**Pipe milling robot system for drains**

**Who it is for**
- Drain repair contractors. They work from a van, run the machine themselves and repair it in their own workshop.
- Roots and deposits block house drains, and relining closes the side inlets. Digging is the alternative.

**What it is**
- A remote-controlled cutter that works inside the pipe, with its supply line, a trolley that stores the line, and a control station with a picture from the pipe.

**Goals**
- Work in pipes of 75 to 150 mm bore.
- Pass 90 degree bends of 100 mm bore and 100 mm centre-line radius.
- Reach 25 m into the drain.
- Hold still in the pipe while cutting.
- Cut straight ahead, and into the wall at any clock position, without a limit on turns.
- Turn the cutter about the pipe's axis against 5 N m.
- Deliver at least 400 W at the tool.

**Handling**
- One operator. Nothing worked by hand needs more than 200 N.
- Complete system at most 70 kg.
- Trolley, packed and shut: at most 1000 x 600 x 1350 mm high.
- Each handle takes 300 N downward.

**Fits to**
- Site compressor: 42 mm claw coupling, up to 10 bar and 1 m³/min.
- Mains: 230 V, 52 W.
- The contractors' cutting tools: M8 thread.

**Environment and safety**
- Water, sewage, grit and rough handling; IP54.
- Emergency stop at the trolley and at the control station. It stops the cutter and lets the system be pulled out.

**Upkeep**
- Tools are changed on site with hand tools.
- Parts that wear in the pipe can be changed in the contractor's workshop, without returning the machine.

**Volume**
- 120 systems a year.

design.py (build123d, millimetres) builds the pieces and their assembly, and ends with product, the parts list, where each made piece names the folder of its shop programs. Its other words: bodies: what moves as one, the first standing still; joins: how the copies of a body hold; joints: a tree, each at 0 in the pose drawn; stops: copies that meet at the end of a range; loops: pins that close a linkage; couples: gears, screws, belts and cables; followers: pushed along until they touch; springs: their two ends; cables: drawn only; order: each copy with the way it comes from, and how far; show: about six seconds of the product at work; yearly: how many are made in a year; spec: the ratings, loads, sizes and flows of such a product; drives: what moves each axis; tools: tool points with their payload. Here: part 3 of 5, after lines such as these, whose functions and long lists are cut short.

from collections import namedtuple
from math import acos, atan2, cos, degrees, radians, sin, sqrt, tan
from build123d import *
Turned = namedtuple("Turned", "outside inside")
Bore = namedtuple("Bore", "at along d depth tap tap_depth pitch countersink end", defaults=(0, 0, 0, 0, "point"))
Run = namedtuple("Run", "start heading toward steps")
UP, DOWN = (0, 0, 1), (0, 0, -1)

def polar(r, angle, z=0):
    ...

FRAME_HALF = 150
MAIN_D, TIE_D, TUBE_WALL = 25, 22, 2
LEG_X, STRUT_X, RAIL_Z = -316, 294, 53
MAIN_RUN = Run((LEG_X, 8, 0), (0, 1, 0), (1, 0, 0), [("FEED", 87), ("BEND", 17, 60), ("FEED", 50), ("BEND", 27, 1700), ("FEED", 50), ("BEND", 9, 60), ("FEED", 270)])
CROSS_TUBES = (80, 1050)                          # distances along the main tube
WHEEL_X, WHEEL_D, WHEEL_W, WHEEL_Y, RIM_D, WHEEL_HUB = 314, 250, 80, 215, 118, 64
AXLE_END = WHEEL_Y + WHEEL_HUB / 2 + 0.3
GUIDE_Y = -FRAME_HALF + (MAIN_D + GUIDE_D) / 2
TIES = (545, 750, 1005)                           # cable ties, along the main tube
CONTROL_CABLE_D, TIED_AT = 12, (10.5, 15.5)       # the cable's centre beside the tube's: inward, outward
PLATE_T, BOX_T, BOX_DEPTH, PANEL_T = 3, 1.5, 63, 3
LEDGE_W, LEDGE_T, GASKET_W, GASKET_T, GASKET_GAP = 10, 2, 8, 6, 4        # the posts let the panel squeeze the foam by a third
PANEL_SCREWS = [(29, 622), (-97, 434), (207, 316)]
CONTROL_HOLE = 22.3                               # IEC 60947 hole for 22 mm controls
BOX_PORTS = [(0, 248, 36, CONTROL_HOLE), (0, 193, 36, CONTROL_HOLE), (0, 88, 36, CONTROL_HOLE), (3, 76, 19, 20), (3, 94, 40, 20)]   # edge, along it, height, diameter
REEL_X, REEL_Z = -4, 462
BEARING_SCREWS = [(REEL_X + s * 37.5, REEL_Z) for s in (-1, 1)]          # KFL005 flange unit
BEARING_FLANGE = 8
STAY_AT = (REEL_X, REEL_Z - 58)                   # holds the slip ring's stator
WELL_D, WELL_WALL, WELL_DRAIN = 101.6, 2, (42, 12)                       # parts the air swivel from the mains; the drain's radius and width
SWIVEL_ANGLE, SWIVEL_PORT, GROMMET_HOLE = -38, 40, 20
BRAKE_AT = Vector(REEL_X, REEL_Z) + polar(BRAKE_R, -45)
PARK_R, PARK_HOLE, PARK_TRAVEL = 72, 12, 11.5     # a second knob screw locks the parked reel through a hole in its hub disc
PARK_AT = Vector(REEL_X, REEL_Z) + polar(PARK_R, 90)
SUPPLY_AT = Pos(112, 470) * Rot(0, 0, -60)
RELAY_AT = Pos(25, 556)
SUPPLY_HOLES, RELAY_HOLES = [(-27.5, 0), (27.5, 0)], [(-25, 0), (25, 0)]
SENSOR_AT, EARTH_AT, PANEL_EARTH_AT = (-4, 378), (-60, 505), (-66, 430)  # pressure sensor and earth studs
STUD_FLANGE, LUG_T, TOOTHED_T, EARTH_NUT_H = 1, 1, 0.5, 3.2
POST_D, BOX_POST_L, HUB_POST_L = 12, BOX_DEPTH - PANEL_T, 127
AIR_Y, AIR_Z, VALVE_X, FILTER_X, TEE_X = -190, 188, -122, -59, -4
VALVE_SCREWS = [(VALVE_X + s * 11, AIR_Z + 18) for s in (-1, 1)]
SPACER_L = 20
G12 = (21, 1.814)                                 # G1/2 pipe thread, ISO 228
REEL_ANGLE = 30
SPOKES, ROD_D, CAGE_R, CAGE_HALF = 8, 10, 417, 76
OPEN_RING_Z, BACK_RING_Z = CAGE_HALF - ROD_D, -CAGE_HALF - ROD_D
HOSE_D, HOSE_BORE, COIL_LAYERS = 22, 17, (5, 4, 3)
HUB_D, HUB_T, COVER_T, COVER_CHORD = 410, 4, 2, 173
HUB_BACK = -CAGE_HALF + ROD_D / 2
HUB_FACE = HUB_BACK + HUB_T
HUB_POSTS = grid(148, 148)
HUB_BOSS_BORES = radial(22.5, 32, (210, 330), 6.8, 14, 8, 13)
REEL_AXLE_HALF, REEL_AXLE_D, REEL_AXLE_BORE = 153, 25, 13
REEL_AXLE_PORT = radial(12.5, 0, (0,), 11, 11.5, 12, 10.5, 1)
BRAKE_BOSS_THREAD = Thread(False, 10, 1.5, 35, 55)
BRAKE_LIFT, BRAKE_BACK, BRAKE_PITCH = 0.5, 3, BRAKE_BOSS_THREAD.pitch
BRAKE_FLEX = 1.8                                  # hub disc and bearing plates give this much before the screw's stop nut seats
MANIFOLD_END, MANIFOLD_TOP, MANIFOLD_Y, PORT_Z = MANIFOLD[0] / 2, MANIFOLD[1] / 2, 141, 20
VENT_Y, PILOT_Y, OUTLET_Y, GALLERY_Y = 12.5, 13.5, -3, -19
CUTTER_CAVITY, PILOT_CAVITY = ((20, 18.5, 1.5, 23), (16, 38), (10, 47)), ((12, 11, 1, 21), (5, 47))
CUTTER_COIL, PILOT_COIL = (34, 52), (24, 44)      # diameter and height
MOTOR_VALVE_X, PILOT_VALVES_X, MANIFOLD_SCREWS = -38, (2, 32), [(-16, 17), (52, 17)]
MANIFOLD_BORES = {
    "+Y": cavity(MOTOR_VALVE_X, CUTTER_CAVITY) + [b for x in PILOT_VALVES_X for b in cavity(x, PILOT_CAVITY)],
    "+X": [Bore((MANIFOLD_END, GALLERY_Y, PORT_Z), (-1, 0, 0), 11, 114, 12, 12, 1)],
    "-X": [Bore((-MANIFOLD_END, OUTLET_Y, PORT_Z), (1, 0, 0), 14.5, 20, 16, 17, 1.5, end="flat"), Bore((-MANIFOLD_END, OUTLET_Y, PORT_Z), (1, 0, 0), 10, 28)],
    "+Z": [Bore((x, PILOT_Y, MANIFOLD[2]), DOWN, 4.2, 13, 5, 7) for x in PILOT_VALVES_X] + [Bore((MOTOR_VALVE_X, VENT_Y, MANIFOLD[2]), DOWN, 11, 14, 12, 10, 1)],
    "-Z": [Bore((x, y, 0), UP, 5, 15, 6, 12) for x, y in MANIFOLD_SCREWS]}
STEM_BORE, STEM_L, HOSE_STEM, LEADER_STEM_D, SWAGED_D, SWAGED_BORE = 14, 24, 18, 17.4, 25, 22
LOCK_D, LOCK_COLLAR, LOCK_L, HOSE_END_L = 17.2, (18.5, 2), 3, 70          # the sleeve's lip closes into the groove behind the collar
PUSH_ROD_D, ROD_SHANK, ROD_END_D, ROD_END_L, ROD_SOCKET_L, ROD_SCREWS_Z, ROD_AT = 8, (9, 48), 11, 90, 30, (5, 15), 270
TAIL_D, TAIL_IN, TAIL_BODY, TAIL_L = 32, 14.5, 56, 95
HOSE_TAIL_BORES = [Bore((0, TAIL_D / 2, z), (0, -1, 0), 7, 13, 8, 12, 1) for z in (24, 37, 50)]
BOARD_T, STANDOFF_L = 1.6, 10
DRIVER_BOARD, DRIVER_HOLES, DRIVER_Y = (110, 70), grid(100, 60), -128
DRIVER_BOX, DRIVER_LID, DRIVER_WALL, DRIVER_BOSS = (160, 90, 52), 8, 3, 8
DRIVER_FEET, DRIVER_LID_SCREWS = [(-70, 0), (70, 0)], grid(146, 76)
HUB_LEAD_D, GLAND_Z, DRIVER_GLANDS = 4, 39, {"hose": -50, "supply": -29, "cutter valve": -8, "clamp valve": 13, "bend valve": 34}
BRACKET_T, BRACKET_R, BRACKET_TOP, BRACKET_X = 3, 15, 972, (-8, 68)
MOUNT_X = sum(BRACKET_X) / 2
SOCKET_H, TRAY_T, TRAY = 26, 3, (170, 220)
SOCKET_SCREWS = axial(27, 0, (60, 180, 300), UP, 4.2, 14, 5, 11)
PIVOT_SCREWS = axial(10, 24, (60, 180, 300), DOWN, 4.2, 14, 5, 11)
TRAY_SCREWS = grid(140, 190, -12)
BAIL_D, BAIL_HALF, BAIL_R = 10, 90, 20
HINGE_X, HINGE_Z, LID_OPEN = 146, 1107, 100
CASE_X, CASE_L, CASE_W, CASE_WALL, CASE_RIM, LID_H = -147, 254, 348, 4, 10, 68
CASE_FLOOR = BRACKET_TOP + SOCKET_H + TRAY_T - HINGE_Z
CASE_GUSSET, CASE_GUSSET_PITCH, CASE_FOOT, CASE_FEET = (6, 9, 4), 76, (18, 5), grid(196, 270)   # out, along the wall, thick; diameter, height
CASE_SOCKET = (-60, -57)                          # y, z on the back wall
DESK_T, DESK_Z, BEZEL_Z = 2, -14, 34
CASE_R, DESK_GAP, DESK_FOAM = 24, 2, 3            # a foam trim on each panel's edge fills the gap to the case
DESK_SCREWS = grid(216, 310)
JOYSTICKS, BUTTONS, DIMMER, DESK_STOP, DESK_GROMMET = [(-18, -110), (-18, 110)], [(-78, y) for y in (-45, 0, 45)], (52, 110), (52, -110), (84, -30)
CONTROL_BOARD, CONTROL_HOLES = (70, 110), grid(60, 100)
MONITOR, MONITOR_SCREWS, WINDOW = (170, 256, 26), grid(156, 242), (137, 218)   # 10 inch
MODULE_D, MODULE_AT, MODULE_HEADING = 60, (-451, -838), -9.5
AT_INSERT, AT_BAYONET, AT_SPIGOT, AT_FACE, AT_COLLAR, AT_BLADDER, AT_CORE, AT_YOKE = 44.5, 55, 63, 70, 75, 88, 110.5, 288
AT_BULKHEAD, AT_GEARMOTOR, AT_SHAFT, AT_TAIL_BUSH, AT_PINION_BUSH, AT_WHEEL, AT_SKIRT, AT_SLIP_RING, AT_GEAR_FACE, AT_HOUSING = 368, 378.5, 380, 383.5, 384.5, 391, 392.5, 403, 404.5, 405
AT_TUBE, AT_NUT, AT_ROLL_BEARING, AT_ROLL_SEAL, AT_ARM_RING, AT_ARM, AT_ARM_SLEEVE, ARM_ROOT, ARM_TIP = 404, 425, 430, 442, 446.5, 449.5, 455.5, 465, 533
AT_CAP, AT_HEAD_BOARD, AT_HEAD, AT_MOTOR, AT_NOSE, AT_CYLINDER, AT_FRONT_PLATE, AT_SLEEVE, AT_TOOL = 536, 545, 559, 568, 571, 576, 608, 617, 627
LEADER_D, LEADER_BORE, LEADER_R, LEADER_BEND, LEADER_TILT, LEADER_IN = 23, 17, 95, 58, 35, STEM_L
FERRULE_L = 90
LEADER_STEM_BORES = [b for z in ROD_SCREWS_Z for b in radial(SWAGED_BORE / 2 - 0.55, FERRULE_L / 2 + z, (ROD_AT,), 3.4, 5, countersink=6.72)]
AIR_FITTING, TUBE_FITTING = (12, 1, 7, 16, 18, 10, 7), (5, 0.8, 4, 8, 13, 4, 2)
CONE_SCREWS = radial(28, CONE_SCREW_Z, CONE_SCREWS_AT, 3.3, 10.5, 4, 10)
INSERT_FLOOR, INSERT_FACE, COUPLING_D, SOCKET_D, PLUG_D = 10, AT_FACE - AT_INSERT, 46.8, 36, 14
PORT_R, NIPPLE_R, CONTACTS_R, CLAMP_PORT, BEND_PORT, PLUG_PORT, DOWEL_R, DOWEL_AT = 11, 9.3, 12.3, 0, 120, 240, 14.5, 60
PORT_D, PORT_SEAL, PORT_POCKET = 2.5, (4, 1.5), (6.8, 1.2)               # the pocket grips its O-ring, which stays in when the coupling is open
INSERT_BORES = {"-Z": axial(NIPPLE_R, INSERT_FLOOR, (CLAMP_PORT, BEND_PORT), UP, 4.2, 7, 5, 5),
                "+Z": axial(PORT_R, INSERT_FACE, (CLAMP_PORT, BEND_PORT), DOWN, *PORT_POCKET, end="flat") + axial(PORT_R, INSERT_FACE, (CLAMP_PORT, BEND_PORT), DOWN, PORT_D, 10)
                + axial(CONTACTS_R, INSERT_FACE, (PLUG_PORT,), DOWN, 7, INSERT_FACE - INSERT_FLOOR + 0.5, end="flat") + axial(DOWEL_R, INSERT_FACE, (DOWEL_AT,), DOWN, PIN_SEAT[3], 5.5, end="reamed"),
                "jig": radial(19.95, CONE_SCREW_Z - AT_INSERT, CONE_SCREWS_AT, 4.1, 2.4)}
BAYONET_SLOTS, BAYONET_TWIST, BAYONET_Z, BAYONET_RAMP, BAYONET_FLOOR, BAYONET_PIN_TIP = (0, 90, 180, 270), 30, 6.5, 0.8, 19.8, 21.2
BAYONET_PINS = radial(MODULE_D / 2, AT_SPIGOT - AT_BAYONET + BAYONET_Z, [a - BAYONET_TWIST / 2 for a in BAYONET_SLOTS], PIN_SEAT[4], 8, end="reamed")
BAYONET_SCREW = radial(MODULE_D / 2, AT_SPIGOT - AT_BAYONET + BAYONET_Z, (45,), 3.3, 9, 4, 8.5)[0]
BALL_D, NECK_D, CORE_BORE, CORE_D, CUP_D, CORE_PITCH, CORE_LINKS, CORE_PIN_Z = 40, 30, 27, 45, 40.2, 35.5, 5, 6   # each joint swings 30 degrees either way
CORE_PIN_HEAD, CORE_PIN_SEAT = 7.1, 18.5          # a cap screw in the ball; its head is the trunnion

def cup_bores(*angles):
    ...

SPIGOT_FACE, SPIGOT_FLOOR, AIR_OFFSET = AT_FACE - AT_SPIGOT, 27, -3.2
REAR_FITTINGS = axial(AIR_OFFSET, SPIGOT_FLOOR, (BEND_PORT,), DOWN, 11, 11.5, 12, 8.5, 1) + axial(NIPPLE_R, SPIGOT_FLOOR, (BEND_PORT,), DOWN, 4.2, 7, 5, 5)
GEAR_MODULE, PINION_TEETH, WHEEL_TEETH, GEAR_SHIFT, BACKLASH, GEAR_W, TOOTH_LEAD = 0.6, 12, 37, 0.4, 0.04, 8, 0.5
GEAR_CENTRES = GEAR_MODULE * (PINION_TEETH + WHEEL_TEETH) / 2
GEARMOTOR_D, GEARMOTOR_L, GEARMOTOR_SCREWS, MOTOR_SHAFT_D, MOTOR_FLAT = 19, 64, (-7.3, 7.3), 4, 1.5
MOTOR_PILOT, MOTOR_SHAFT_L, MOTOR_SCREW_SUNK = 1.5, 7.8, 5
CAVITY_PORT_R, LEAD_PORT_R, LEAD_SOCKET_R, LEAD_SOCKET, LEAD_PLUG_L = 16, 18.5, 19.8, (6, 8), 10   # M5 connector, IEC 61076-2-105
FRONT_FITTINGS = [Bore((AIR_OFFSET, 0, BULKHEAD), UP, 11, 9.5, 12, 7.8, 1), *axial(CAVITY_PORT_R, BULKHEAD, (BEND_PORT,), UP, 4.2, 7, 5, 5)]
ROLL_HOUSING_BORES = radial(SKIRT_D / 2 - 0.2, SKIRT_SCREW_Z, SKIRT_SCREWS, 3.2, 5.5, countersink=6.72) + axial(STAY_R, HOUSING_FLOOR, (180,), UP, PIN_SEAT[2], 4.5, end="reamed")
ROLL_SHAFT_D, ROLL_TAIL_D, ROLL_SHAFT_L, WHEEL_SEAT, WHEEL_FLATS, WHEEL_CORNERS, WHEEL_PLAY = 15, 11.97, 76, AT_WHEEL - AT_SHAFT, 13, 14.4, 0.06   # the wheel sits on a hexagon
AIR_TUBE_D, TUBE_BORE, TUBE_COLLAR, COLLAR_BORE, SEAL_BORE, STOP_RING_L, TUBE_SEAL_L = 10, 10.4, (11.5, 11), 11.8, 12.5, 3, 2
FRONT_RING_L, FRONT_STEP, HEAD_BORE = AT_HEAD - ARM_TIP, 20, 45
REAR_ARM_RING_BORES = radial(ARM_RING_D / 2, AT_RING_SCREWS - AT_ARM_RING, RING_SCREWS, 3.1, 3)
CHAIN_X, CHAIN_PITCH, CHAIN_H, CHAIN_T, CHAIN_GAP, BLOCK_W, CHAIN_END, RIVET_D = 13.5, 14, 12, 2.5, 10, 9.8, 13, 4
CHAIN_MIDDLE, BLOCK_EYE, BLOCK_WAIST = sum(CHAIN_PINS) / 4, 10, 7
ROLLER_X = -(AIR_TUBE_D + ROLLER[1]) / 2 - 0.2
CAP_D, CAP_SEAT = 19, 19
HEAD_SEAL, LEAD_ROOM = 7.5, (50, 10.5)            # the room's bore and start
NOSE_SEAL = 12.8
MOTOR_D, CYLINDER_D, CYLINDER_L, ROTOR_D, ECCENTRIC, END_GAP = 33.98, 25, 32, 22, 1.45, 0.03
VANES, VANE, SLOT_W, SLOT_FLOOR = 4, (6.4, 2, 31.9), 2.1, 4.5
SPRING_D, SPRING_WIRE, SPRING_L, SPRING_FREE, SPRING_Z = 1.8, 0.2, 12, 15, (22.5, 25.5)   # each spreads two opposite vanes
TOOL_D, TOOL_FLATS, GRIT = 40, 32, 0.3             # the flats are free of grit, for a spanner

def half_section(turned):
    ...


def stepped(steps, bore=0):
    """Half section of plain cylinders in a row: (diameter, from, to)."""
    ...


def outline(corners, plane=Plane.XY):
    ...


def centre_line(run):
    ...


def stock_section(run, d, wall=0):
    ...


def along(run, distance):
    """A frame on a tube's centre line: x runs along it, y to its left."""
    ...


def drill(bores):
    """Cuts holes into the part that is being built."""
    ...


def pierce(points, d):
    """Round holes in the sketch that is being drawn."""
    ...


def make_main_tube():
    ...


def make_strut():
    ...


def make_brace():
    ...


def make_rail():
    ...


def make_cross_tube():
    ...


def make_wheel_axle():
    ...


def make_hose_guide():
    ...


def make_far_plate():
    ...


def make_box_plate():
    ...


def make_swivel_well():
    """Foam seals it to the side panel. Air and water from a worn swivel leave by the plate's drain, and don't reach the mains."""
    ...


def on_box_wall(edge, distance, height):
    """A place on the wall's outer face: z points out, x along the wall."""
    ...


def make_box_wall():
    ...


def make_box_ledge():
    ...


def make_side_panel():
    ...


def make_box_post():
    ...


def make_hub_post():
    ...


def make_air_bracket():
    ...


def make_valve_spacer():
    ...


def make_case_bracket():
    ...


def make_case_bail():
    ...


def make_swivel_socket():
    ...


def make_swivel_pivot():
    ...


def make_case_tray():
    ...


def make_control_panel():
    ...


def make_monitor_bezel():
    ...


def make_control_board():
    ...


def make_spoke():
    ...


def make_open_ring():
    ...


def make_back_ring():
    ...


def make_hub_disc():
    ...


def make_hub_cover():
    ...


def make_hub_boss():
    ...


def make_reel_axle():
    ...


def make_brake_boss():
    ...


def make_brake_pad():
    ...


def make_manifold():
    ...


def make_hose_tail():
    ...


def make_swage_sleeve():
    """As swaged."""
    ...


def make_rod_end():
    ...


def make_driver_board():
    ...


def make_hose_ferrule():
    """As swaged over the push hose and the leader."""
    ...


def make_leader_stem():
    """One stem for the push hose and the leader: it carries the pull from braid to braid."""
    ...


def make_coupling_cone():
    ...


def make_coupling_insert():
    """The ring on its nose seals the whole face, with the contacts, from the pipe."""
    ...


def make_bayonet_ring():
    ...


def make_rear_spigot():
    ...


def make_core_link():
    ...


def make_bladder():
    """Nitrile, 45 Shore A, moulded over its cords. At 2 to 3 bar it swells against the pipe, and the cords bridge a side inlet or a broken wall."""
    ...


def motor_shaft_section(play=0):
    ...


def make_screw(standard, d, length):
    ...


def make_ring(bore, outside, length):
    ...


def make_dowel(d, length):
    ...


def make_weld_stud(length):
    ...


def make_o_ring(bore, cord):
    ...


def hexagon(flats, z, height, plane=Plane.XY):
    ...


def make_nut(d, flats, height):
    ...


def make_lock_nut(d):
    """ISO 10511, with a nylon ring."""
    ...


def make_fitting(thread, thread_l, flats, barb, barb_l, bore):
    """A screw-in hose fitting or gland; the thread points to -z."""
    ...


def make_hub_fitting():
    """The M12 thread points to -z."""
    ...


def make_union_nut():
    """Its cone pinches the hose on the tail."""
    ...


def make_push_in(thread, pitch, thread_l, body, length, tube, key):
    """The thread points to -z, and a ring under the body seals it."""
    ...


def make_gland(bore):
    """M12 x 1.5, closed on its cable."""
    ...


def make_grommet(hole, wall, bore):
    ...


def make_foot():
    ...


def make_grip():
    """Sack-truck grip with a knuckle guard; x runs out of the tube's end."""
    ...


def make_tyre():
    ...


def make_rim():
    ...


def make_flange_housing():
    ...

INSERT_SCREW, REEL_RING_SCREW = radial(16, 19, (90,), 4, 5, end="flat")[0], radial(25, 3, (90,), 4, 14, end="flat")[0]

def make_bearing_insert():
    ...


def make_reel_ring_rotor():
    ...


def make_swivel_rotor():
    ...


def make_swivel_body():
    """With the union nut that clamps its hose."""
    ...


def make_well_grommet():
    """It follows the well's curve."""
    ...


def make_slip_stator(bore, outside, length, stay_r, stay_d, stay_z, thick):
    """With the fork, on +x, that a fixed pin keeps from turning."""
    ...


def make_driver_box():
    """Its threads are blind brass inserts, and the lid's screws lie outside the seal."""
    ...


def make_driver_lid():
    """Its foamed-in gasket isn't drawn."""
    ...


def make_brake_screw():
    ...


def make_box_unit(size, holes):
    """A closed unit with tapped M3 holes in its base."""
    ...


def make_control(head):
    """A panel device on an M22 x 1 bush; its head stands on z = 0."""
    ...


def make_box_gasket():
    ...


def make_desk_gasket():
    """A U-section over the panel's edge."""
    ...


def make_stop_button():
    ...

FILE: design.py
def make_case_plug():
    with BuildPart() as part:
        revolve(half_section(Turned([(26, 0, 1), (26, 22, 1), (21, 22), (21, 34), (24, 34), (24, 46), (18, 52), (17, 66), (19, 66), (16, 130)], [(20, 0), (20, 11), (0, 11), (0, 130)])), Axis.Z)
    return part.part


def make_index_plunger():
    with BuildPart() as part:
        hexagon(12, 0, 7)
        revolve(stepped([(6, -24, -16), (10, -16, 0), (7, 0, 20)]), Axis.Z)
        with Locations(Pos(0, 0, 32) * Rot(90, 0, 0)):
            Torus(14, 1.3)
    return part.part


def make_cable_tie():
    """Round the main tube at the origin and the cable beside it."""
    reach = Vector(TIED_AT).length
    with BuildPart() as part:
        for more, mode in ((1.2, Mode.ADD), (0, Mode.SUBTRACT)):
            big, small = MAIN_D / 2 + more, CONTROL_CABLE_D / 2 + 0.2 + more
            lean = degrees(acos((big - small) / reach))
            with BuildSketch():
                with BuildLine():
                    ThreePointArc(polar(big, lean), (-big, 0), polar(big, -lean))
                    ThreePointArc(polar(small, lean) + (reach, 0), (reach + small, 0), polar(small, -lean) + (reach, 0))
                    for s in (-1, 1):
                        Line(polar(big, s * lean), polar(small, s * lean) + (reach, 0))
                make_face()
            extrude(amount=2.4, dir=UP, both=True, mode=mode)
        with Locations((reach + 8.8, 0)):
            Box(4, 6, 6)
    return part.part


# The air group's pieces lie along x, with z up.
def pipe(steps, bore, mode=Mode.ADD):
    revolve(Rot(0, 90, 0) * stepped(steps, bore), Axis.X, mode=mode)


def make_claw_coupling():
    with BuildPart() as part:
        pipe([(41, -27, -16), (30, -16, -10), (G12[0], -10, 12)], 0)
        hexagon(32, -10, 10, Plane.YZ)
        claw = [(-17, 17, 0), (-17, 31, 8), (-40, 31, 7), (-40, 19, 0), (-34, 19, 0), (-34, 24, 0), (-27, 24, 0), (-27, 17, 0)]
        for s in (1, -1):
            extrude(outline([(x, s * z, r) for x, z, r in claw], Plane.XZ), 9, both=True)
        pipe([(14, -30, 15)], 0, Mode.SUBTRACT)
    return part.part


def make_valve_body():
    with BuildPart() as part:
        pipe([(34, -17, 17), (G12[0], 17, 47)], 0)
        hexagon(27, -30, 13, Plane.YZ)
        hexagon(27, 17, 13, Plane.YZ)
        with Locations((0, (-FRAME_HALF - PLATE_T / 2 - SPACER_L - AIR_Y) - 6, 12)):
            Box(36, 12, 28)
        with Locations(Pos(0, -21, 0) * Rot(90, 0, 0)):
            Cylinder(13, 20)
        with Locations((11, -32.5, -11), (-11, -32.5, 11)):
            Box(4, 5, 4)
        with Locations((8, -29, -8), (-8, -29, 8)):
            Box(10, 4, 10)
        pipe([(G12[0], -30, -16), (14, -16, 47)], 0, Mode.SUBTRACT)
        drill([Bore((0, -31, 0), (0, 1, 0), 18.1, 41, end="flat")])
        drill([Bore((x - VALVE_X, -FRAME_HALF - PLATE_T / 2 - SPACER_L - AIR_Y, z - AIR_Z), (0, -1, 0), 5, 10, end="flat") for x, z in VALVE_SCREWS])
    return part.part


def make_valve_lever():
    """Ball, stem and lever, shut."""
    with BuildPart() as part:
        with Locations(Pos(0, -14, 0) * Rot(90, 0, 0)):
            Cylinder(9, 47.8)
        with BuildSketch(Plane.XZ.offset(31.5)):
            with Locations((0, -30)):
                SlotCenterToCenter(60, 18, rotation=90)
            pierce([(0, -34)], 6)
        extrude(amount=3)
        with BuildSketch(Plane.XZ.offset(29.5)):
            with Locations((0, -82)):
                RectangleRounded(21, 58, 7)
        extrude(amount=7)
        drill([Bore((0, -1, 12), DOWN, 13, 24, end="flat")])
    return part.part


def make_filter_head():
    """With its clip-on front cover, and the seam of its top cap."""
    with BuildPart() as part:
        with Locations((0, 0, -8)):
            Box(56, 52, 68)
        chamfer(part.edges().filter_by(Axis.Z), 6)
        chamfer(part.edges().group_by(Axis.Z)[-1], 3)
        with BuildSketch(Plane.XY.offset(17)):
            Rectangle(60, 56)
            RectangleRounded(54, 50, 10, mode=Mode.SUBTRACT)
        extrude(amount=1, mode=Mode.SUBTRACT)
        with BuildSketch(Plane.XZ.offset(26)):
            with Locations((0, -12)):
                RectangleRounded(40, 54, 3)
        extrude(amount=2)
        pipe([(G12[0], -28, -8), (12, -8, 8), (G12[0], 8, 28)], 0, Mode.SUBTRACT)
    return part.part


def make_filter_bowl():
    with BuildPart() as part:
        revolve(half_section(Turned([(8, -103), (14, -96), (14, -89), (42, -89), (46, -82), (47, 0)], [(0, -103), (0, -84), (38, -84), (40, 0)])), Axis.Z)
        with BuildSketch(Plane.XZ.offset(21.5)):
            with Locations((0, -12)):
                RectangleRounded(12, 20, 2)
        extrude(amount=4, mode=Mode.SUBTRACT)
        with PolarLocations(23, 4, 45):
            with Locations((0, 0, -42)):
                Box(4, 8, 70, mode=Mode.SUBTRACT)
    return part.part


def make_tee():
    with BuildPart() as part:
        pipe([(G12[0], -39, -27), (25, -27, 30)], 0)
        revolve(stepped([(17, 0, 17)]), Axis.Z)
        pipe([(13, -39, 16), (G12[0], 16, 30)], 0, Mode.SUBTRACT)
        revolve(stepped([(10, 0, 17)]), Axis.Z, mode=Mode.SUBTRACT)
    return part.part


def make_hose_union():
    with BuildPart() as part:
        pipe([(G12[0], -11, 0), (26, 8, 14), (22, 14, 18), (27, 18, 28), (22, 28, 32)], 0)
        hexagon(24, 0, 8, Plane.YZ)
        pipe([(12, -11, 18), (16.4, 18, 32)], 0, Mode.SUBTRACT)
    return part.part


def make_cartridge_valve(steps, coil, height):
    """Air comes in at the tip and leaves round the neck above it; each land carries its own seal. A second neck is the exhaust."""
    (thread, _, _, depth), *lands = steps
    body = [(thread, 6), (thread, -9)]
    for d, floor in lands:
        body += [(d - 3 if len(lands) > 1 and floor != lands[-1][1] else d + 2, z) for z in (body[-1][1], 1 - depth)] + [(d - 0.04, 1 - depth), (d - 0.04, -depth - 3.5)]
        depth = floor
    with BuildPart() as part:
        hexagon(thread + 4, 0, 6)
        revolve(half_section(Turned([*body[::-1], (coil, 6), (coil, height - 6, 1.5), (12, height - 6), (12, height)], [])), Axis.Z)
        with Locations((0, -coil / 2 - 3, height / 2)):
            Box(16, 12, 16)
    return part.part


def make_hose_coil():
    """30 m of hose lie in three layers against the spokes; the turns are closed rings"""
    pitch = HOSE_D - 0.3
    with BuildPart() as part:
        with BuildSketch(Plane.XZ):
            for k, turns in enumerate(COIL_LAYERS):
                with Locations((CAGE_R - (ROD_D + HOSE_D) / 2 - k * pitch * cos(radians(30)), 0)):
                    with GridLocations(0, pitch, 1, turns):
                        Circle(HOSE_D / 2)
                        Circle(HOSE_BORE / 2, mode=Mode.SUBTRACT)
        revolve(axis=Axis.Z)
    return part.part


CASE_BACK = CASE_X + CASE_L / 2


def case_shell(z_rim, z_end):
    """A tub with a flanged rim, which three gussets brace on each side."""
    way = 1 if z_end > z_rim else -1
    flange, (out, high, thick) = way * (12 if way > 0 else 18), CASE_GUSSET
    for inset, mode in ((0, Mode.ADD), (CASE_WALL, Mode.SUBTRACT)):
        with BuildPart(mode=Mode.PRIVATE) as tub:
            with BuildSketch(Plane.XY.offset(z_rim)):
                with Locations((CASE_X, 0)):
                    RectangleRounded(CASE_L - 2 * inset, CASE_W - 2 * inset, CASE_R - inset)
            extrude(amount=z_end - z_rim - way * inset)
            fillet(tub.edges().group_by(Axis.Z)[-(way > 0)], 20 - inset)
            if not inset:
                with BuildSketch(Plane.XY.offset(z_rim)):
                    with Locations((CASE_X, 0)):
                        RectangleRounded(CASE_L + 12, CASE_W + 12, CASE_R + 6)
                extrude(amount=flange)
                for x in (CASE_X + k * CASE_GUSSET_PITCH for k in (-1, 0, 1)):
                    with BuildSketch(Plane.YZ.offset(x)):
                        z = z_rim + flange
                        Polygon(*[(s * y, h) for s in (1, -1) for y, h in ((CASE_W / 2 + out, z), (CASE_W / 2, z + way * high))[::s]], align=None)
                    extrude(amount=thick / 2, both=True)
        add(tub.part, mode=mode)


def panel_bosses(z_face, z_root):
    with BuildSketch(Plane.XY.offset(z_face)) as sketch:
        with Locations([(x + CASE_X, y) for x, y in DESK_SCREWS]):
            Circle(7)
    extrude(sketch.sketch, z_root - z_face, dir=UP)
    drill([Bore((x + CASE_X, y, z_face), (0, 0, 1 if z_root > z_face else -1), 4, 10, end="flat") for x, y in DESK_SCREWS])


def side_rib(corners, ys, width):
    for y in ys:
        extrude(outline(corners, Plane.XZ.offset(-y)), width / 2, both=True)


def make_case_base():
    front = CASE_X - CASE_L / 2
    with BuildPart() as part:
        case_shell(CASE_RIM, CASE_FLOOR)
        panel_bosses(DESK_Z, CASE_FLOOR + 3)
        side_rib([(front + 2, CASE_RIM, 0), (front - 22, CASE_RIM, 5), (front - 22, CASE_FLOOR + 14, 23), (front + 2, CASE_FLOOR + 14, 0)], (-128, -72, 72, 128), 6)
        side_rib([(CASE_BACK - 2, 7, 0), (7, 7, 6.9), (7, CASE_FLOOR - 2, 5), (-12, CASE_FLOOR - 2, 4), (-12, CASE_FLOOR + 22, 0), (CASE_BACK - 2, CASE_FLOOR + 22, 0)], [y + s * 16 for y in (-125, 125) for s in (-1, 1)], 8)
        with BuildSketch(Plane.YZ.offset(front - 6)):        # the carrying handle, folded down
            with Locations((0, -42)):
                RectangleRounded(138, 76, 18)
            with Locations((0, -28)):
                RectangleRounded(106, 70, 10, mode=Mode.SUBTRACT)
        extrude(amount=-14)
        with BuildSketch(Plane.XY.offset(CASE_FLOOR)):
            with Locations([(CASE_X + x, y) for x, y in CASE_FEET]):
                Circle(CASE_FOOT[0] / 2)
        extrude(amount=-CASE_FOOT[1], taper=15)
        with Locations([(CASE_X, s * (CASE_W / 2 + 2), -22) for s in (-1, 1)]):      # a pad on each side, flush with the rim
            Box(36, 8, 30)
        for y in (-125, 125):
            with Locations(Pos(0, y, 0) * Rot(90, 0, 0)):
                Cylinder(2.5, 36)
        drill([Bore((CASE_BACK + 1, *CASE_SOCKET), (-1, 0, 0), CONTROL_HOLE, 7, end="flat")])
        drill([Bore((x + MOUNT_X - HINGE_X, y, CASE_FLOOR), UP, 5.5, 5, end="flat") for x, y in TRAY_SCREWS + [tuple(b.at)[:2] for b in PIVOT_SCREWS]])
    return part.part


def make_case_lid():
    front, top = CASE_X - CASE_L / 2, CASE_RIM + LID_H
    stop = [Vector(p).rotate(Axis.Z, LID_OPEN) for p in ((CASE_BACK + 6, -4), (CASE_BACK + 6, -8), (0, -7))]
    with BuildPart() as part:
        case_shell(CASE_RIM, top)
        panel_bosses(BEZEL_Z + DESK_T, top - 3)
        side_rib([(front + 2, CASE_RIM, 0), (front - 28, CASE_RIM, 3), (front - 28, top - 2, 48), (front + 24, top - 2, 0), (front + 2, top - 20, 0)], (-128, -72, 72, 128), 6)
        side_rib([(CASE_BACK - 2, CASE_RIM + 1, 0), (CASE_BACK + 8, CASE_RIM + 1, 0), (-7, -4, 0), (0, -7, 0), *[(p.X, p.Y, 0) for p in stop], (6, 8, 0), (CASE_BACK + 8, top - 22, 0), (CASE_BACK - 2, top - 22, 0)], (-125, 125), 23.4)
        side_rib([(front + 2, 36, 0), (front - 44, 36, 0), (front - 46, 22, 0), (front - 51, 22, 0), (front - 51, 36, 0), (front - 64, 36, 0), (front - 64, 18, 0), (front - 69, 20, 0), (front - 76, 43, 0), (front + 2, 46, 0)], (-100, 100), 40)
        with Locations([(CASE_X, y, top) for y in (-100, 100)]):
            Box(130, 44, 5)
        with Locations(Rot(90, 0, 0)):
            Cylinder(2.6, CASE_W, mode=Mode.SUBTRACT)
    return part.part


def make_monitor():
    with BuildPart() as part:
        with BuildSketch():
            RectangleRounded(*MONITOR[:2], 6)
        extrude(amount=MONITOR[2])
        drill([Bore((*p, 0), UP, 3, 7, end="flat") for p in MONITOR_SCREWS])
    return part.part


# ---- Bought units of the module
LEADER_RUN = Run((0, 0, LEADER_IN), DOWN, polar(1, LEADER_TILT - 90), [("FEED", LEADER_IN), ("BEND", LEADER_BEND, LEADER_R), ("FEED", LEADER_IN)])


def make_leader():
    with BuildPart() as part:
        sweep(stock_section(LEADER_RUN, LEADER_D, (LEADER_D - LEADER_BORE) / 2), centre_line(LEADER_RUN))
    return part.part


def make_hose_end():
    """The length of the push hose that is swaged onto a stem."""
    return make_ring(HOSE_BORE, HOSE_D, HOSE_END_L)


def make_tube_collar():
    """As crimped on the air tube's end."""
    # Its support sleeve inside the tube isn't drawn
    outside, length = TUBE_COLLAR
    with BuildPart() as part:
        revolve(half_section(Turned([(outside, 0, 0.3), (outside, length)], [(6.2, 0), (6.2, 1), (AIR_TUBE_D, 1), (AIR_TUBE_D, length)])), Axis.Z)
    return part.part


def make_lead_socket():
    with BuildPart() as part:
        revolve(stepped([(LEAD_SOCKET[0] - 0.05, -LEAD_SOCKET[1], 0), (5, 0, 4)]), Axis.Z)
    return part.part


def make_lead_plug():
    with BuildPart() as part:
        revolve(half_section(Turned([(6, 0), (6, 6), (4, LEAD_PLUG_L)], [(5, 0), (5, 4), (0, 4), (0, LEAD_PLUG_L)])), Axis.Z)
    return part.part


def make_gearmotor_case():
    """The flange is at z = 0."""
    with BuildPart() as part:
        revolve(stepped([(GEARMOTOR_D - 0.6, -GEARMOTOR_L, -30), (GEARMOTOR_D, -30, 0), (9.98, 0, MOTOR_PILOT)]), Axis.Z)
        drill([Bore((0, 0, MOTOR_PILOT), DOWN, MOTOR_SHAFT_D + 0.05, 12, end="flat")] + [Bore((0, y, 0), DOWN, 2, 5.5, end="flat") for y in GEARMOTOR_SCREWS])
    return part.part


def make_gearmotor_shaft():
    with BuildPart() as part:
        revolve(stepped([(MOTOR_SHAFT_D, -10, MOTOR_PILOT)]), Axis.Z)
        extrude(motor_shaft_section(), MOTOR_SHAFT_L)
    return part.part


def make_grit():
    """Carbide grains in their braze, over the tool's dome."""
    r, grains = TOOL_D / 2, 150
    with BuildPart() as part:
        revolve(half_section(Turned([(TOOL_D + 2 * GRIT, 2), (TOOL_D + 2 * GRIT, 4), (0, 4 + r + GRIT, 0, r + GRIT)], [])), Axis.Z)
        places = [Pos(0, 0, 4) * Rot(0, 0, 137.5 * k) * Rot(0, degrees(acos(1 - (k + 1) / grains)), 0) * Pos(0, 0, r) * Rot(0, 0, 50 * k) for k in range(grains)]
        with Locations(places):
            Wedge(2.6, 1.2, 2.6, 1.1, 1.1, 1.5, 1.5, rotation=(90, 0, 0), align=(Align.CENTER, Align.MIN, Align.CENTER))
        revolve(half_section(Turned([(TOOL_D, 1), (TOOL_D, 4), (0, 4 + r, 0, r)], [])), Axis.Z, mode=Mode.SUBTRACT)
        Box(TOOL_FLATS, 2 * TOOL_D, 2 * TOOL_D, mode=Mode.INTERSECT)
    return part.part


# ---- Where things stand
def side(y):
    """The plane of a side frame, at that distance from the middle."""
    return Pos(0, y, 0) * Rot(90, 0, 0)


def station(z, turn=0):
    return MODULE * Pos(0, 0, z) * Rot(0, 0, turn)


def seat(bore, out=0):
    """Where a screw or fitting sits in a hole."""
    way = Vector(bore.along)
    return Plane(Vector(bore.at) - way * out, z_dir=-way).location


def point(place, *p):
    return [round(v, 3) for v in (place * Pos(*p)).position]


def way(place, *v):
    return [round(c, 5) for c in ((place * Pos(*v)).position - place.position).normalized()]


FLIP = Rot(180, 0, 0)
NEAR, FAR, MIDDLE = side(-FRAME_HALF), side(FRAME_HALF), side(0)
BOX = NEAR * Pos(0, 0, PLATE_T / 2)
BOX_BACK, FAR_INSIDE, FAR_OUTSIDE = NEAR * Pos(0, 0, -PLATE_T / 2), FAR * Pos(0, 0, PLATE_T / 2), FAR * Pos(0, 0, -PLATE_T / 2)
ON_AXLE = Pos(REEL_X, REEL_Z)
REEL = MIDDLE * ON_AXLE * Rot(0, 0, REEL_ANGLE)
BLOCK = REEL * Pos(0, MANIFOLD_Y, HUB_FACE)
TAIL = BLOCK * Plane((TAIL_IN - MANIFOLD_END, OUTLET_Y, PORT_Z), x_dir=(0, 1, 0), z_dir=(-1, 0, 0)).location * Rot(0, 0, 180)
HUB_PORTS = [REEL * seat(REEL_AXLE_PORT[0]), BLOCK * seat(MANIFOLD_BORES["+X"][0])]
DRIVER_CASE = REEL * Pos(0, DRIVER_Y, HUB_FACE)
DRIVER = DRIVER_CASE * Pos(0, 0, DRIVER_BOSS)
DRIVER_PORTS = [DRIVER_CASE * Pos(x, DRIVER_BOX[1] / 2, GLAND_Z) * Rot(-90, 0, 0) for x in DRIVER_GLANDS.values()]
BEARING_SEATS = [BOX_BACK * ON_AXLE * FLIP, FAR_INSIDE * ON_AXLE]
BEARING_BOLTS = [s * Pos(x - REEL_X, 0) for s in BEARING_SEATS for x, _ in BEARING_SCREWS]
SWIVEL = MIDDLE * ON_AXLE * Pos(0, 0, REEL_AXLE_HALF) * Rot(0, 0, SWIVEL_ANGLE)
WELL = BOX * ON_AXLE * Rot(0, 0, SWIVEL_ANGLE)
REEL_RING = MIDDLE * ON_AXLE * Pos(0, 0, 78) * Rot(0, 0, -90)
INSERT_SEATS, REEL_RING_ROTOR = [s * Pos(0, 0, 1) for s in BEARING_SEATS], REEL_RING * Pos(0, 0, -6)
AXLE_SCREWS = [*[s * seat(INSERT_SCREW, 2.5) for s in INSERT_SEATS], REEL_RING_ROTOR * seat(REEL_RING_SCREW, -6.5)]
PAD = MIDDLE * Pos(BRAKE_AT) * Pos(0, 0, HUB_BACK - BRAKE_LIFT) * FLIP
PARK = FAR_OUTSIDE * Pos(PARK_AT)
WHEELS = [side(-WHEEL_Y) * Pos(WHEEL_X, WHEEL_D / 2), side(WHEEL_Y) * Pos(WHEEL_X, WHEEL_D / 2) * FLIP]
AIR = Pos(0, AIR_Y, AIR_Z)
VALVE, FILTER, TEE = AIR * Pos(VALVE_X, 0), AIR * Pos(FILTER_X, 0), AIR * Pos(TEE_X, 0)
MOUNT = Pos(MOUNT_X, 0, BRACKET_TOP)
CASE = Pos(HINGE_X, 0, HINGE_Z)
LID = CASE * Rot(0, LID_OPEN, 0)
DESK_TOP, BEZEL = CASE * Pos(CASE_X, 0, DESK_Z + DESK_T), LID * Pos(CASE_X, 0, BEZEL_Z)
CONTROLLER = DESK_TOP * Pos(0, 0, -STANDOFF_L) * Rot(0, 180, 0)
CASE_OUTLET = CASE * Pos(CASE_BACK, *CASE_SOCKET) * Rot(0, 90, 0)
# The incoming earth has a nut of its own; the lugs of the power supply and the side panel lie above it.
EARTH_STUD, PANEL_STUD = BOX * Pos(EARTH_AT), BOX * Pos(*PANEL_EARTH_AT, BOX_POST_L) * FLIP
FIRST_LUG = STUD_FLANGE + TOOTHED_T
UPPER_LUGS = [FIRST_LUG + EARTH_NUT_H + k * LUG_T for k in (1, 2)]
WALL_PORTS = [BOX * on_box_wall(*p[:3]) for p in BOX_PORTS]
DESK_PORTS = [DESK_TOP * Pos(p) for p in (*JOYSTICKS, *BUTTONS, DIMMER, DESK_STOP)]
MODULE = Plane((*MODULE_AT, MODULE_D / 2), x_dir=UP, z_dir=polar(1, MODULE_HEADING)).location
LEADER_LINE = centre_line(LEADER_RUN)


def on_leader(t):
    """A frame on the leader's centre line, turned with it from the module's own: z points toward the module."""
    to = -(LEADER_LINE % t)
    return Plane(LEADER_LINE @ t, x_dir=Vector(1, 0, 0).rotate(Axis((0, 0, 0), Vector(UP).cross(to)), to.get_angle(Vector(UP))), z_dir=to).location


HOSE_END = MODULE * on_leader(1) * Pos(0, 0, LEADER_IN) * FLIP
HOSE_TIPS = [HOSE_END * Pos(0, 0, FERRULE_L - STEM_L), TAIL * Pos(0, 0, TAIL_L - STEM_L)]
ROD_SCREWS = [HOSE_END * seat(b) for b in LEADER_STEM_BORES]
ROD_SEAT = HOSE_END * Rot(0, 0, ROD_AT) * Pos((STEM_BORE - ROD_SHANK[0]) / 2, 0, FERRULE_L / 2)
CORE_PINS = [station(AT_CORE + k * CORE_PITCH, 90 * (k % 2)) * seat(b, CORE_PIN_SEAT - CORE_D / 2) for k in range(CORE_LINKS + 1) for b in cup_bores(0, 180)]
LOCK_PINS = [station(AT_BAYONET) * seat(b, BAYONET_PIN_TIP - MODULE_D / 2) for b in BAYONET_PINS]
LOCK_SCREW = station(AT_BAYONET) * seat(BAYONET_SCREW, -1.7)
SKIRT_SEATS = [station(AT_SKIRT) * seat(b) for b in ROLL_HOUSING_BORES if b.countersink]
RING_SEATS = [station(AT_ARM_RING) * seat(b, -0.3) for b in REAR_ARM_RING_BORES]
LEAD_SEAT = station(AT_GEAR_FACE) * Pos(polar(LEAD_SOCKET_R, PLUG_PORT))
GEARMOTOR = station(AT_GEARMOTOR) * Pos(GEAR_CENTRES, 0)
PINION_TURN = 180 + 180 / PINION_TEETH
CHAIN_Y = (CHAIN_GAP + CHAIN_T) / 2
ROLLER_AXIS = station(CHAIN_MIDDLE) * Pos(ROLLER_X, 0) * Rot(-90, 0, 0)
BEARINGS = {"Roll": (25, 37, 7), "Rear": (6, 19, 6), "Front": (8, 22, 7)}
# O-rings on the module's axis: bore, cord and station
SEALS = {"Insert seal": (40, 1.5, 47), "Face seal": (33.5, 1.5, AT_INSERT + 22.5), "Plug seal": (14, 1.5, AT_SPIGOT + 11), "Gland seal": (12, 1.5, AT_YOKE + 94), "Housing seal": (48, 1.5, AT_SKIRT + 9.6),
         "Shaft O-ring": (28, 1.5, AT_SKIRT + 47.2), "Tube seal": (AIR_TUBE_D, 1.5, AT_SHAFT + ROLL_SHAFT_L - TUBE_SEAL_L / 2), "Flange seal": (26, 1.5, AT_ARM + 0.6), "Cap seal": (CAP_D, 1.5, ARM_TIP + 7),
         "Inlet seal": (30, 1, AT_MOTOR - 0.4), "Head seal": (HEAD_BORE, 1.5, AT_HEAD + HEAD_SEAL + 1), "Plate seal": (31.5, 1.5, AT_MOTOR + 5.5), "Nose seal": (36, 1.5, AT_NOSE + NOSE_SEAL + 1)}


def on_chain(z, y=0, back=False):
    """x runs along the chain, y toward its belly, z along the rivets."""
    return station(z) * Plane((CHAIN_X, y, 0), x_dir=DOWN if back else UP, z_dir=(0, -1 if back else 1, 0)).location


def vane_tip(angle):
    """How far out a vane stands when its corners touch the cylinder."""
    centre = polar(ECCENTRIC, 180 - angle)
    return centre.X + sqrt((CYLINDER_D / 2) ** 2 - (abs(centre.Y) + VANE[1] / 2) ** 2)


VANE_ANGLES = [360 * k / VANES for k in range(VANES)]
VANE_SPRINGS = [station(AT_MOTOR + z, a) * Pos((vane_tip(a) - vane_tip(a + 180) + SPRING_L) / 2, 0) * Rot(0, -90, 0) for a, z in zip(VANE_ANGLES, SPRING_Z)]

if __name__ == "__main__":
    def each(piece, places):
        return [place * piece for place in places]

    def seal(name):
        bore, cord, z = SEALS[name]
        return station(z) * make_o_ring(bore, cord)

    core = [station(AT_CORE + k * CORE_PITCH, 90 * (k % 2)) for k in range(CORE_LINKS)]
    box_units = [place * Pos(p) for place, holes in ((SUPPLY_AT, SUPPLY_HOLES), (RELAY_AT, RELAY_HOLES)) for p in holes]
    assembly = Compound(children=[
        *each(make_main_tube(), (NEAR, FAR)),  # Main tube
        *each(make_strut(), (NEAR, FAR)),  # Strut
        *each(make_brace(), (NEAR, FAR)),  # Brace
        *each(make_rail(), [s * Pos((LEG_X + STRUT_X) / 2, RAIL_Z) * Rot(-90, 0, 0) for s in (NEAR, FAR)]),  # Rail
        *each(make_cross_tube(), [MIDDLE * Plane(along(MAIN_RUN, s).origin, x_dir=UP, z_dir=along(MAIN_RUN, s).x_dir).location for s in CROSS_TUBES]),  # Cross tube
        MIDDLE * Pos(WHEEL_X, WHEEL_D / 2) * make_wheel_axle(),  # Wheel axle-1
        NEAR * make_box_plate(),  # Box plate-1
        FAR * make_far_plate(),  # Far plate-1
        BOX * make_box_wall(),  # Box wall-1
        BOX * Pos(0, 0, BOX_POST_L - GASKET_GAP - LEDGE_T) * make_box_ledge(),  # Box ledge-1
        WELL * make_swivel_well(),  # Swivel well-1
        NEAR * make_air_bracket(),  # Air bracket-1
        side(GUIDE_Y) * make_hose_guide(),  # Hose guide-1
        Pos(0, 0, BRACKET_TOP) * make_case_bracket(),  # Case bracket-1
        Pos(0, 0, BRACKET_TOP - BRACKET_T - BAIL_D / 2) * make_case_bail(),  # Case bail-1
        *each(make_brake_boss(), [FAR_OUTSIDE * Pos(BRAKE_AT), PARK]),  # Brake boss
        *each(make_foot(), [Pos(LEG_X, s * FRAME_HALF) for s in (-1, 1)]),  # Foot
        *each(make_grip(), [s * along(MAIN_RUN, centre_line(MAIN_RUN).length).location for s in (NEAR, FAR)]),  # Grip
        *each(make_tyre(), WHEELS),  # Tyre
        *each(make_rim(), WHEELS),  # Rim
        *each(make_ring(8.4, 24, 2), [w * Pos(0, 0, AXLE_END - WHEEL_Y) for w in WHEELS]),  # Wheel washer
        *each(make_screw("ISO7380", 8, 16), [w * Pos(0, 0, AXLE_END - WHEEL_Y + 2) for w in WHEELS]),  # Wheel screw

        *each(make_spoke(), [REEL * p for p in PolarLocations(0, SPOKES)]),  # Spoke
        REEL * Pos(0, 0, OPEN_RING_Z) * Rot(0, 0, 20) * make_open_ring(),  # Open ring-1
        REEL * Pos(0, 0, BACK_RING_Z) * Rot(0, 0, 20) * make_back_ring(),  # Back ring-1
        REEL * Pos(0, 0, HUB_BACK) * make_hub_disc(),  # Hub disc-1
        REEL * Pos(0, 0, HUB_BACK) * make_hub_boss(),  # Hub boss-1
        *each(make_hub_post(), [REEL * Pos(*p, HUB_FACE) for p in HUB_POSTS]),  # Hub post
        REEL * Pos(0, 0, HUB_FACE + HUB_POST_L) * make_hub_cover(),  # Hub cover-1
        *each(make_screw("ISO7380", 6, 12), [REEL * Pos(*p, z) * turn for z, turn in ((HUB_BACK, FLIP), (HUB_FACE + HUB_POST_L + COVER_T, Rot())) for p in HUB_POSTS]
              + [BLOCK * Pos(*p, -HUB_T) * FLIP for p in MANIFOLD_SCREWS]),  # Hub screw
        REEL * make_reel_axle(),  # Reel axle-1
        *each(make_screw("ISO4026", 8, 12), [REEL * Pos(0, 0, HUB_BACK) * seat(b, 2) for b in HUB_BOSS_BORES]),  # Hub set screw
        REEL * Pos(0, 0, -REEL_AXLE_HALF) * FLIP * make_fitting(16, 10, 21, 12, 1, 0),  # Axle plug-1
        *each(make_hub_fitting(), HUB_PORTS),  # Hub fitting
        *each(make_union_nut(), HUB_PORTS),  # Union nut
        BLOCK * make_manifold(),  # Manifold-1
        BLOCK * Pos(MOTOR_VALVE_X, MANIFOLD_TOP, PORT_Z) * Rot(-90, 0, 0) * make_cartridge_valve(CUTTER_CAVITY, *CUTTER_COIL),  # Cutter valve-1
        BLOCK * Pos(PILOT_VALVES_X[0], MANIFOLD_TOP, PORT_Z) * Rot(-90, 0, 0) * make_cartridge_valve(PILOT_CAVITY, *PILOT_COIL),  # Clamp valve-1
        BLOCK * Pos(PILOT_VALVES_X[1], MANIFOLD_TOP, PORT_Z) * Rot(-90, 0, 0) * make_cartridge_valve(PILOT_CAVITY, *PILOT_COIL),  # Bend valve-1
        BLOCK * seat(MANIFOLD_BORES["+Z"][2]) * make_fitting(12, 8, 15, 13, 18, 0),  # Silencer-1
        TAIL * make_hose_tail(),  # Hose tail-1
        *each(make_fitting(8, 7, 10, 9, 6, 4.05), [TAIL * seat(b) for b in HOSE_TAIL_BORES]),  # Tail gland
        DRIVER_CASE * make_driver_box(),  # Driver box-1
        DRIVER_CASE * Pos(0, 0, DRIVER_BOX[2] + DRIVER_LID) * FLIP * make_driver_lid(),  # Driver lid-1
        *each(make_screw("ISO7380", 4, 16), [DRIVER_CASE * Pos(*p, DRIVER_BOX[2] + DRIVER_LID) for p in DRIVER_LID_SCREWS]),  # Driver lid screw
        *each(make_screw("ISO7380", 5, 12), [DRIVER_CASE * Pos(*p, -HUB_T) * FLIP for p in DRIVER_FEET]),  # Driver box screw
        *each(make_gland(HUB_LEAD_D + 0.05), DRIVER_PORTS),  # Driver gland
        *each(make_nut(12, 15, 4), [p * Pos(0, 0, -DRIVER_WALL) * FLIP for p in DRIVER_PORTS]),  # Driver gland nut
        *each(make_ring(3, 4.2, STANDOFF_L), [CONTROLLER * Pos(*p, -STANDOFF_L) for p in CONTROL_HOLES]),  # Standoff
        DRIVER * make_driver_board(),  # Driver board-1
        *each(make_screw("ISO7380", 3, 6), [DRIVER * Pos(*p, BOARD_T) for p in DRIVER_HOLES] + [CONTROLLER * Pos(*p, BOARD_T) for p in CONTROL_HOLES]
              + [BEZEL * Pos(p) * FLIP for p in MONITOR_SCREWS]),  # Board screw
        REEL * make_hose_coil(),  # Hose coil-1
        *each(make_flange_housing(), BEARING_SEATS),  # Bearing housing
        *each(make_bearing_insert(), INSERT_SEATS),  # Bearing insert
        *each(make_screw("ISO4026", 4, 6), AXLE_SCREWS),  # Axle set screw
        *each(make_screw("ISO7380", 8, 25), [p * Pos(0, 0, -PLATE_T) * FLIP for p in BEARING_BOLTS]),  # Bearing screw
        *each(make_ring(8.4, 16, 1.6), [p * Pos(0, 0, BEARING_FLANGE) for p in BEARING_BOLTS]),  # Bearing washer
        *each(make_lock_nut(8), [p * Pos(0, 0, BEARING_FLANGE + 1.6) for p in BEARING_BOLTS]),  # Bearing nut
        SWIVEL * make_swivel_rotor(),  # Swivel rotor-1
        SWIVEL * make_swivel_body(),  # Swivel body-1
        WELL * make_well_grommet(),  # Well grommet-1
        WELL * Pos(0, 0, BOX_POST_L - GASKET_T) * make_ring(WELL_D - WELL_WALL - GASKET_W, WELL_D - WELL_WALL + GASKET_W, GASKET_T),  # Well gasket-1
        REEL_RING_ROTOR * make_reel_ring_rotor(),  # Reel ring rotor-1
        REEL_RING * make_slip_stator(46.2, 78, 45, REEL_Z - STAY_AT[1], POST_D, 30, 2),  # Reel ring stator-1
        PAD * make_brake_pad(),  # Brake pad-1
        *each(make_brake_screw(), [PAD * Pos(0, 0, 112), PARK * FLIP * Pos(0, 0, PARK_TRAVEL + 14)]),  # Brake screw
        *each(make_nut(10, 16, 8.4), [FAR_OUTSIDE * Pos(BRAKE_AT) * FLIP * Pos(0, 0, BRAKE_LIFT + BRAKE_FLEX), PARK * Pos(0, 0, BRAKE_BOSS_THREAD.z1)]),  # Brake nut

        *each(make_box_post(), [BOX * Pos(p) for p in PANEL_SCREWS] + [BOX_BACK * Pos(STAY_AT) * FLIP]),  # Box post
        BOX * Pos(0, 0, BOX_POST_L - GASKET_GAP) * make_box_gasket(),  # Box gasket-1
        BOX * Pos(0, 0, BOX_POST_L) * make_side_panel(),  # Side panel-1
        *each(make_ring(6.4, 12, 1.6), [BOX * Pos(*p, BOX_DEPTH) for p in PANEL_SCREWS]),  # Panel washer
        *each(make_screw("ISO7380", 6, 14), [BOX_BACK * Pos(p) * FLIP for p in PANEL_SCREWS] + [BOX * Pos(STAY_AT)] + [BOX * Pos(*p, BOX_DEPTH + 1.6) for p in PANEL_SCREWS]),  # Post screw
        BOX * SUPPLY_AT * make_box_unit((99, 82, 30), SUPPLY_HOLES),  # Power supply-1
        BOX * RELAY_AT * make_box_unit((70, 40, 23), RELAY_HOLES),  # Safety relay-1
        *each(make_screw("ISO7380", 3, 6), [BOX_BACK * p * FLIP for p in box_units]),  # Unit screw
        BOX_BACK * Pos(SENSOR_AT) * FLIP * make_fitting(10, 9, 22, 18, 16, 4.4),  # Pressure sensor-1
        BOX * Pos(SENSOR_AT) * make_nut(10, 16, 5),  # Sensor nut-1
        EARTH_STUD * make_weld_stud(16),  # Earth stud-1
        PANEL_STUD * make_weld_stud(10),  # Panel earth stud-1
        *each(make_ring(4.3, 8, TOOTHED_T), [p * Pos(0, 0, STUD_FLANGE) for p in (EARTH_STUD, PANEL_STUD)]),  # Toothed washer
        *each(make_ring(4.3, 9, LUG_T), [p * Pos(0, 0, FIRST_LUG) for p in (EARTH_STUD, PANEL_STUD)] + [EARTH_STUD * Pos(0, 0, z) for z in UPPER_LUGS]),  # Earth lug
        EARTH_STUD * Pos(0, 0, FIRST_LUG + LUG_T) * make_nut(4, 7, EARTH_NUT_H),  # First earth nut-1
        *each(make_lock_nut(4), [EARTH_STUD * Pos(0, 0, UPPER_LUGS[1] + LUG_T), PANEL_STUD * Pos(0, 0, FIRST_LUG + LUG_T)]),  # Earth nut
        *each(make_stop_button(), (WALL_PORTS[0], DESK_PORTS[6])),  # Stop button
        *each(make_ring(22, 33, 9), (WALL_PORTS[0], DESK_PORTS[6])),  # Stop collar
        WALL_PORTS[1] * make_control([(28, 0), (28, 5, 1), (20, 5), (20, 11, 1)]),  # Mains switch-1
        WALL_PORTS[2] * make_control([(28, 0), (28, 4), (24, 4), (24, 13, 1.5)]),  # Mains inlet-1
        *each(make_nut(22, 26, 4), [p * Pos(0, 0, -BOX_T) * FLIP for p in WALL_PORTS[:3]] + [p * Pos(0, 0, -DESK_T) * FLIP for p in DESK_PORTS] + [CASE_OUTLET * Pos(0, 0, -CASE_WALL) * FLIP]),  # Control nut
        WALL_PORTS[3] * make_fitting(20, 8, 24, 23, 16, 12.05),  # Cable gland-1
        WALL_PORTS[3] * Pos(0, 0, -BOX_T) * FLIP * make_nut(20, 24, 4),  # Cable gland nut-1
        WALL_PORTS[4] * make_grommet(20, BOX_T, 16),  # Hose grommet-1
        BOX * Pos(BRAKE_AT) * make_fitting(16, 8, 19, 18, 15, 6.05),  # Plate gland-1
        BOX_BACK * Pos(BRAKE_AT) * FLIP * make_nut(16, 20, 4),  # Plate gland nut-1
        *each(make_cable_tie(), [NEAR * Plane((p := along(MAIN_RUN, s)).origin, x_dir=p.y_dir * -TIED_AT[0] + p.z_dir * TIED_AT[1], z_dir=p.x_dir).location for s in TIES]),  # Cable tie

        VALVE * make_valve_body(),  # Ball valve-1
        VALVE * make_valve_lever(),  # Valve lever-1
        *each(make_valve_spacer(), [BOX * Pos(p) for p in VALVE_SCREWS]),  # Valve spacer
        *each(make_screw("ISO4762", 5, 30), [BOX_BACK * Pos(p) * FLIP for p in VALVE_SCREWS]),  # Valve screw
        VALVE * Pos(-30, 0) * make_claw_coupling(),  # Claw coupling-1
        FILTER * make_filter_head(),  # Filter head-1
        FILTER * Pos(0, 0, -42) * make_filter_bowl(),  # Filter bowl-1
        TEE * make_tee(),  # Tee-1
        TEE * Pos(30, 0) * make_hose_union(),  # Hose union-1
        TEE * Pos(0, 0, 17) * make_fitting(10, 6, 17, 16, 17, 6.2),  # Push-in fitting-1

        MOUNT * make_swivel_socket(),  # Swivel socket-1
        MOUNT * Pos(0, 0, SOCKET_H - 24) * make_swivel_pivot(),  # Swivel pivot-1
        MOUNT * Pos(0, 0, SOCKET_H) * make_case_tray(),  # Case tray-1
        *each(make_screw("ISO7380", 5, 16), [MOUNT * Pos(0, 0, SOCKET_H - 24) * seat(b, TRAY_T + CASE_WALL) for b in PIVOT_SCREWS]),  # Pivot screw
        *each(make_screw("ISO7380", 5, 12), [MOUNT * seat(b, BRACKET_T) for b in SOCKET_SCREWS]),  # Socket screw
        MOUNT * Pos(36, 0, 13) * Rot(0, 90, 0) * Rot(0, 0, 90) * make_index_plunger(),  # Index plunger-1
        CASE * make_case_base(),  # Case base-1
        LID * make_case_lid(),  # Case lid-1
        *each(make_screw("ISO7380", 5, 16), [MOUNT * Pos(*p, SOCKET_H + TRAY_T + CASE_WALL) for p in TRAY_SCREWS]),  # Case screw
        *each(make_lock_nut(5), [MOUNT * Pos(*p, SOCKET_H) * FLIP for p in TRAY_SCREWS]),  # Case nut
        *each(make_desk_gasket(), [DESK_TOP * Pos(0, 0, -DESK_T / 2), BEZEL * Pos(0, 0, DESK_T / 2)]),  # Desk gasket
        DESK_TOP * Pos(0, 0, -DESK_T) * make_control_panel(),  # Control panel-1
        BEZEL * make_monitor_bezel(),  # Monitor bezel-1
        BEZEL * Pos(0, 0, DESK_T) * make_monitor(),  # Monitor-1
        *each(make_screw("ISO7380", 4, 10), [DESK_TOP * Pos(p) for p in DESK_SCREWS] + [BEZEL * Pos(p) * FLIP for p in DESK_SCREWS]),  # Panel screw
        *each(make_control([(36, 0), (36, 3), (30, 3), (26, 10), (20, 10), (16, 17), (8, 19), (8, 24), (13, 26), (14, 40, 2)]), DESK_PORTS[:2]),  # Joystick
        *each(make_control([(26, 0), (26, 3, 1), (18, 3), (18, 5, 0.5)]), DESK_PORTS[2:5]),  # Push button
        DESK_PORTS[5] * make_control([(28, 0), (28, 3), (22, 3), (20, 18, 1.5)]),  # Dimmer-1
        *each(make_grommet(10, DESK_T, 6.5), [DESK_TOP * Pos(DESK_GROMMET), BEZEL * Pos(DESK_GROMMET[0] + 16, DESK_GROMMET[1]) * FLIP]),  # Panel grommet
        CONTROLLER * make_control_board(),  # Control board-1
        CASE_OUTLET * make_control([(29, 0), (29, 7), (20, 7), (20, 17)]),  # Case socket-1
        CASE_OUTLET * Pos(0, 0, 7) * make_case_plug(),  # Case plug-1

        HOSE_END * make_hose_ferrule(),  # Hose ferrule-1
        HOSE_END * make_leader_stem(),  # Leader stem-1
        *each(make_hose_end(), HOSE_TIPS),  # Hose end
        ROD_SEAT * make_rod_end(),  # Rod end-1
        *each(make_screw("ISO10642", 3, 10), ROD_SCREWS),  # Rod screw
        MODULE * make_leader(),  # Leader-1
        *each(make_swage_sleeve(), [MODULE, TAIL * Pos(0, 0, TAIL_L) * FLIP]),  # Swage sleeve
        MODULE * make_coupling_cone(),  # Coupling cone-1
        station(AT_INSERT) * make_coupling_insert(),  # Coupling insert-1
        *each(make_screw("ISO4026", 4, 10), [MODULE * seat(b, -0.3) for b in CONE_SCREWS]),  # Cone screw
        seal("Insert seal"),  # Insert seal-1
        seal("Face seal"),  # Face seal-1
        seal("Plug seal"),  # Plug seal-1
        *each(make_o_ring(*PORT_SEAL), [station(AT_FACE - PORT_POCKET[1] / 2) * Pos(polar(PORT_R, a)) for a in (CLAMP_PORT, BEND_PORT)]),  # Port seal
        station(AT_FACE - 5) * Pos(polar(DOWEL_R, DOWEL_AT)) * make_dowel(3, 10),  # Coupling dowel-1
        station(AT_INSERT + INSERT_FLOOR) * Pos(polar(CONTACTS_R, PLUG_PORT)) * make_dowel(6.95, INSERT_FACE - INSERT_FLOOR),  # Hose contacts-1
        station(AT_FACE) * Pos(polar(CONTACTS_R, PLUG_PORT)) * make_dowel(6.95, SPIGOT_FLOOR - SPIGOT_FACE),  # Module contacts-1
        *each(make_fitting(5, 4, 6, 3, 4, 2), [BLOCK * seat(b) for b in MANIFOLD_BORES["+Z"][:2]] + [station(AT_INSERT) * seat(b) for b in INSERT_BORES["-Z"]]),  # Nipple
        station(AT_BAYONET) * make_bayonet_ring(),  # Bayonet ring-1
        *each(make_dowel(4, 8), LOCK_PINS),  # Bayonet pin
        LOCK_SCREW * make_screw("ISO4026", 4, 8),  # Bayonet screw-1
        station(AT_SPIGOT) * make_rear_spigot(),  # Rear spigot-1
        *each(make_core_link(), core),  # Core link
        *each(make_screw("ISO4762", 4, 5), CORE_PINS),  # Core pin
        *each(make_push_in(*AIR_FITTING), [station(AT_SPIGOT) * seat(REAR_FITTINGS[0]), station(AT_YOKE) * seat(FRONT_FITTINGS[0]), station(AT_CAP + CAP_SEAT) * FLIP]),  # Air fitting
        *each(make_push_in(*TUBE_FITTING), [station(AT_SPIGOT) * seat(REAR_FITTINGS[1]), station(AT_YOKE) * seat(FRONT_FITTINGS[1])]),  # Tube fitting
        station(AT_BLADDER) * make_bladder(),  # Bladder-1
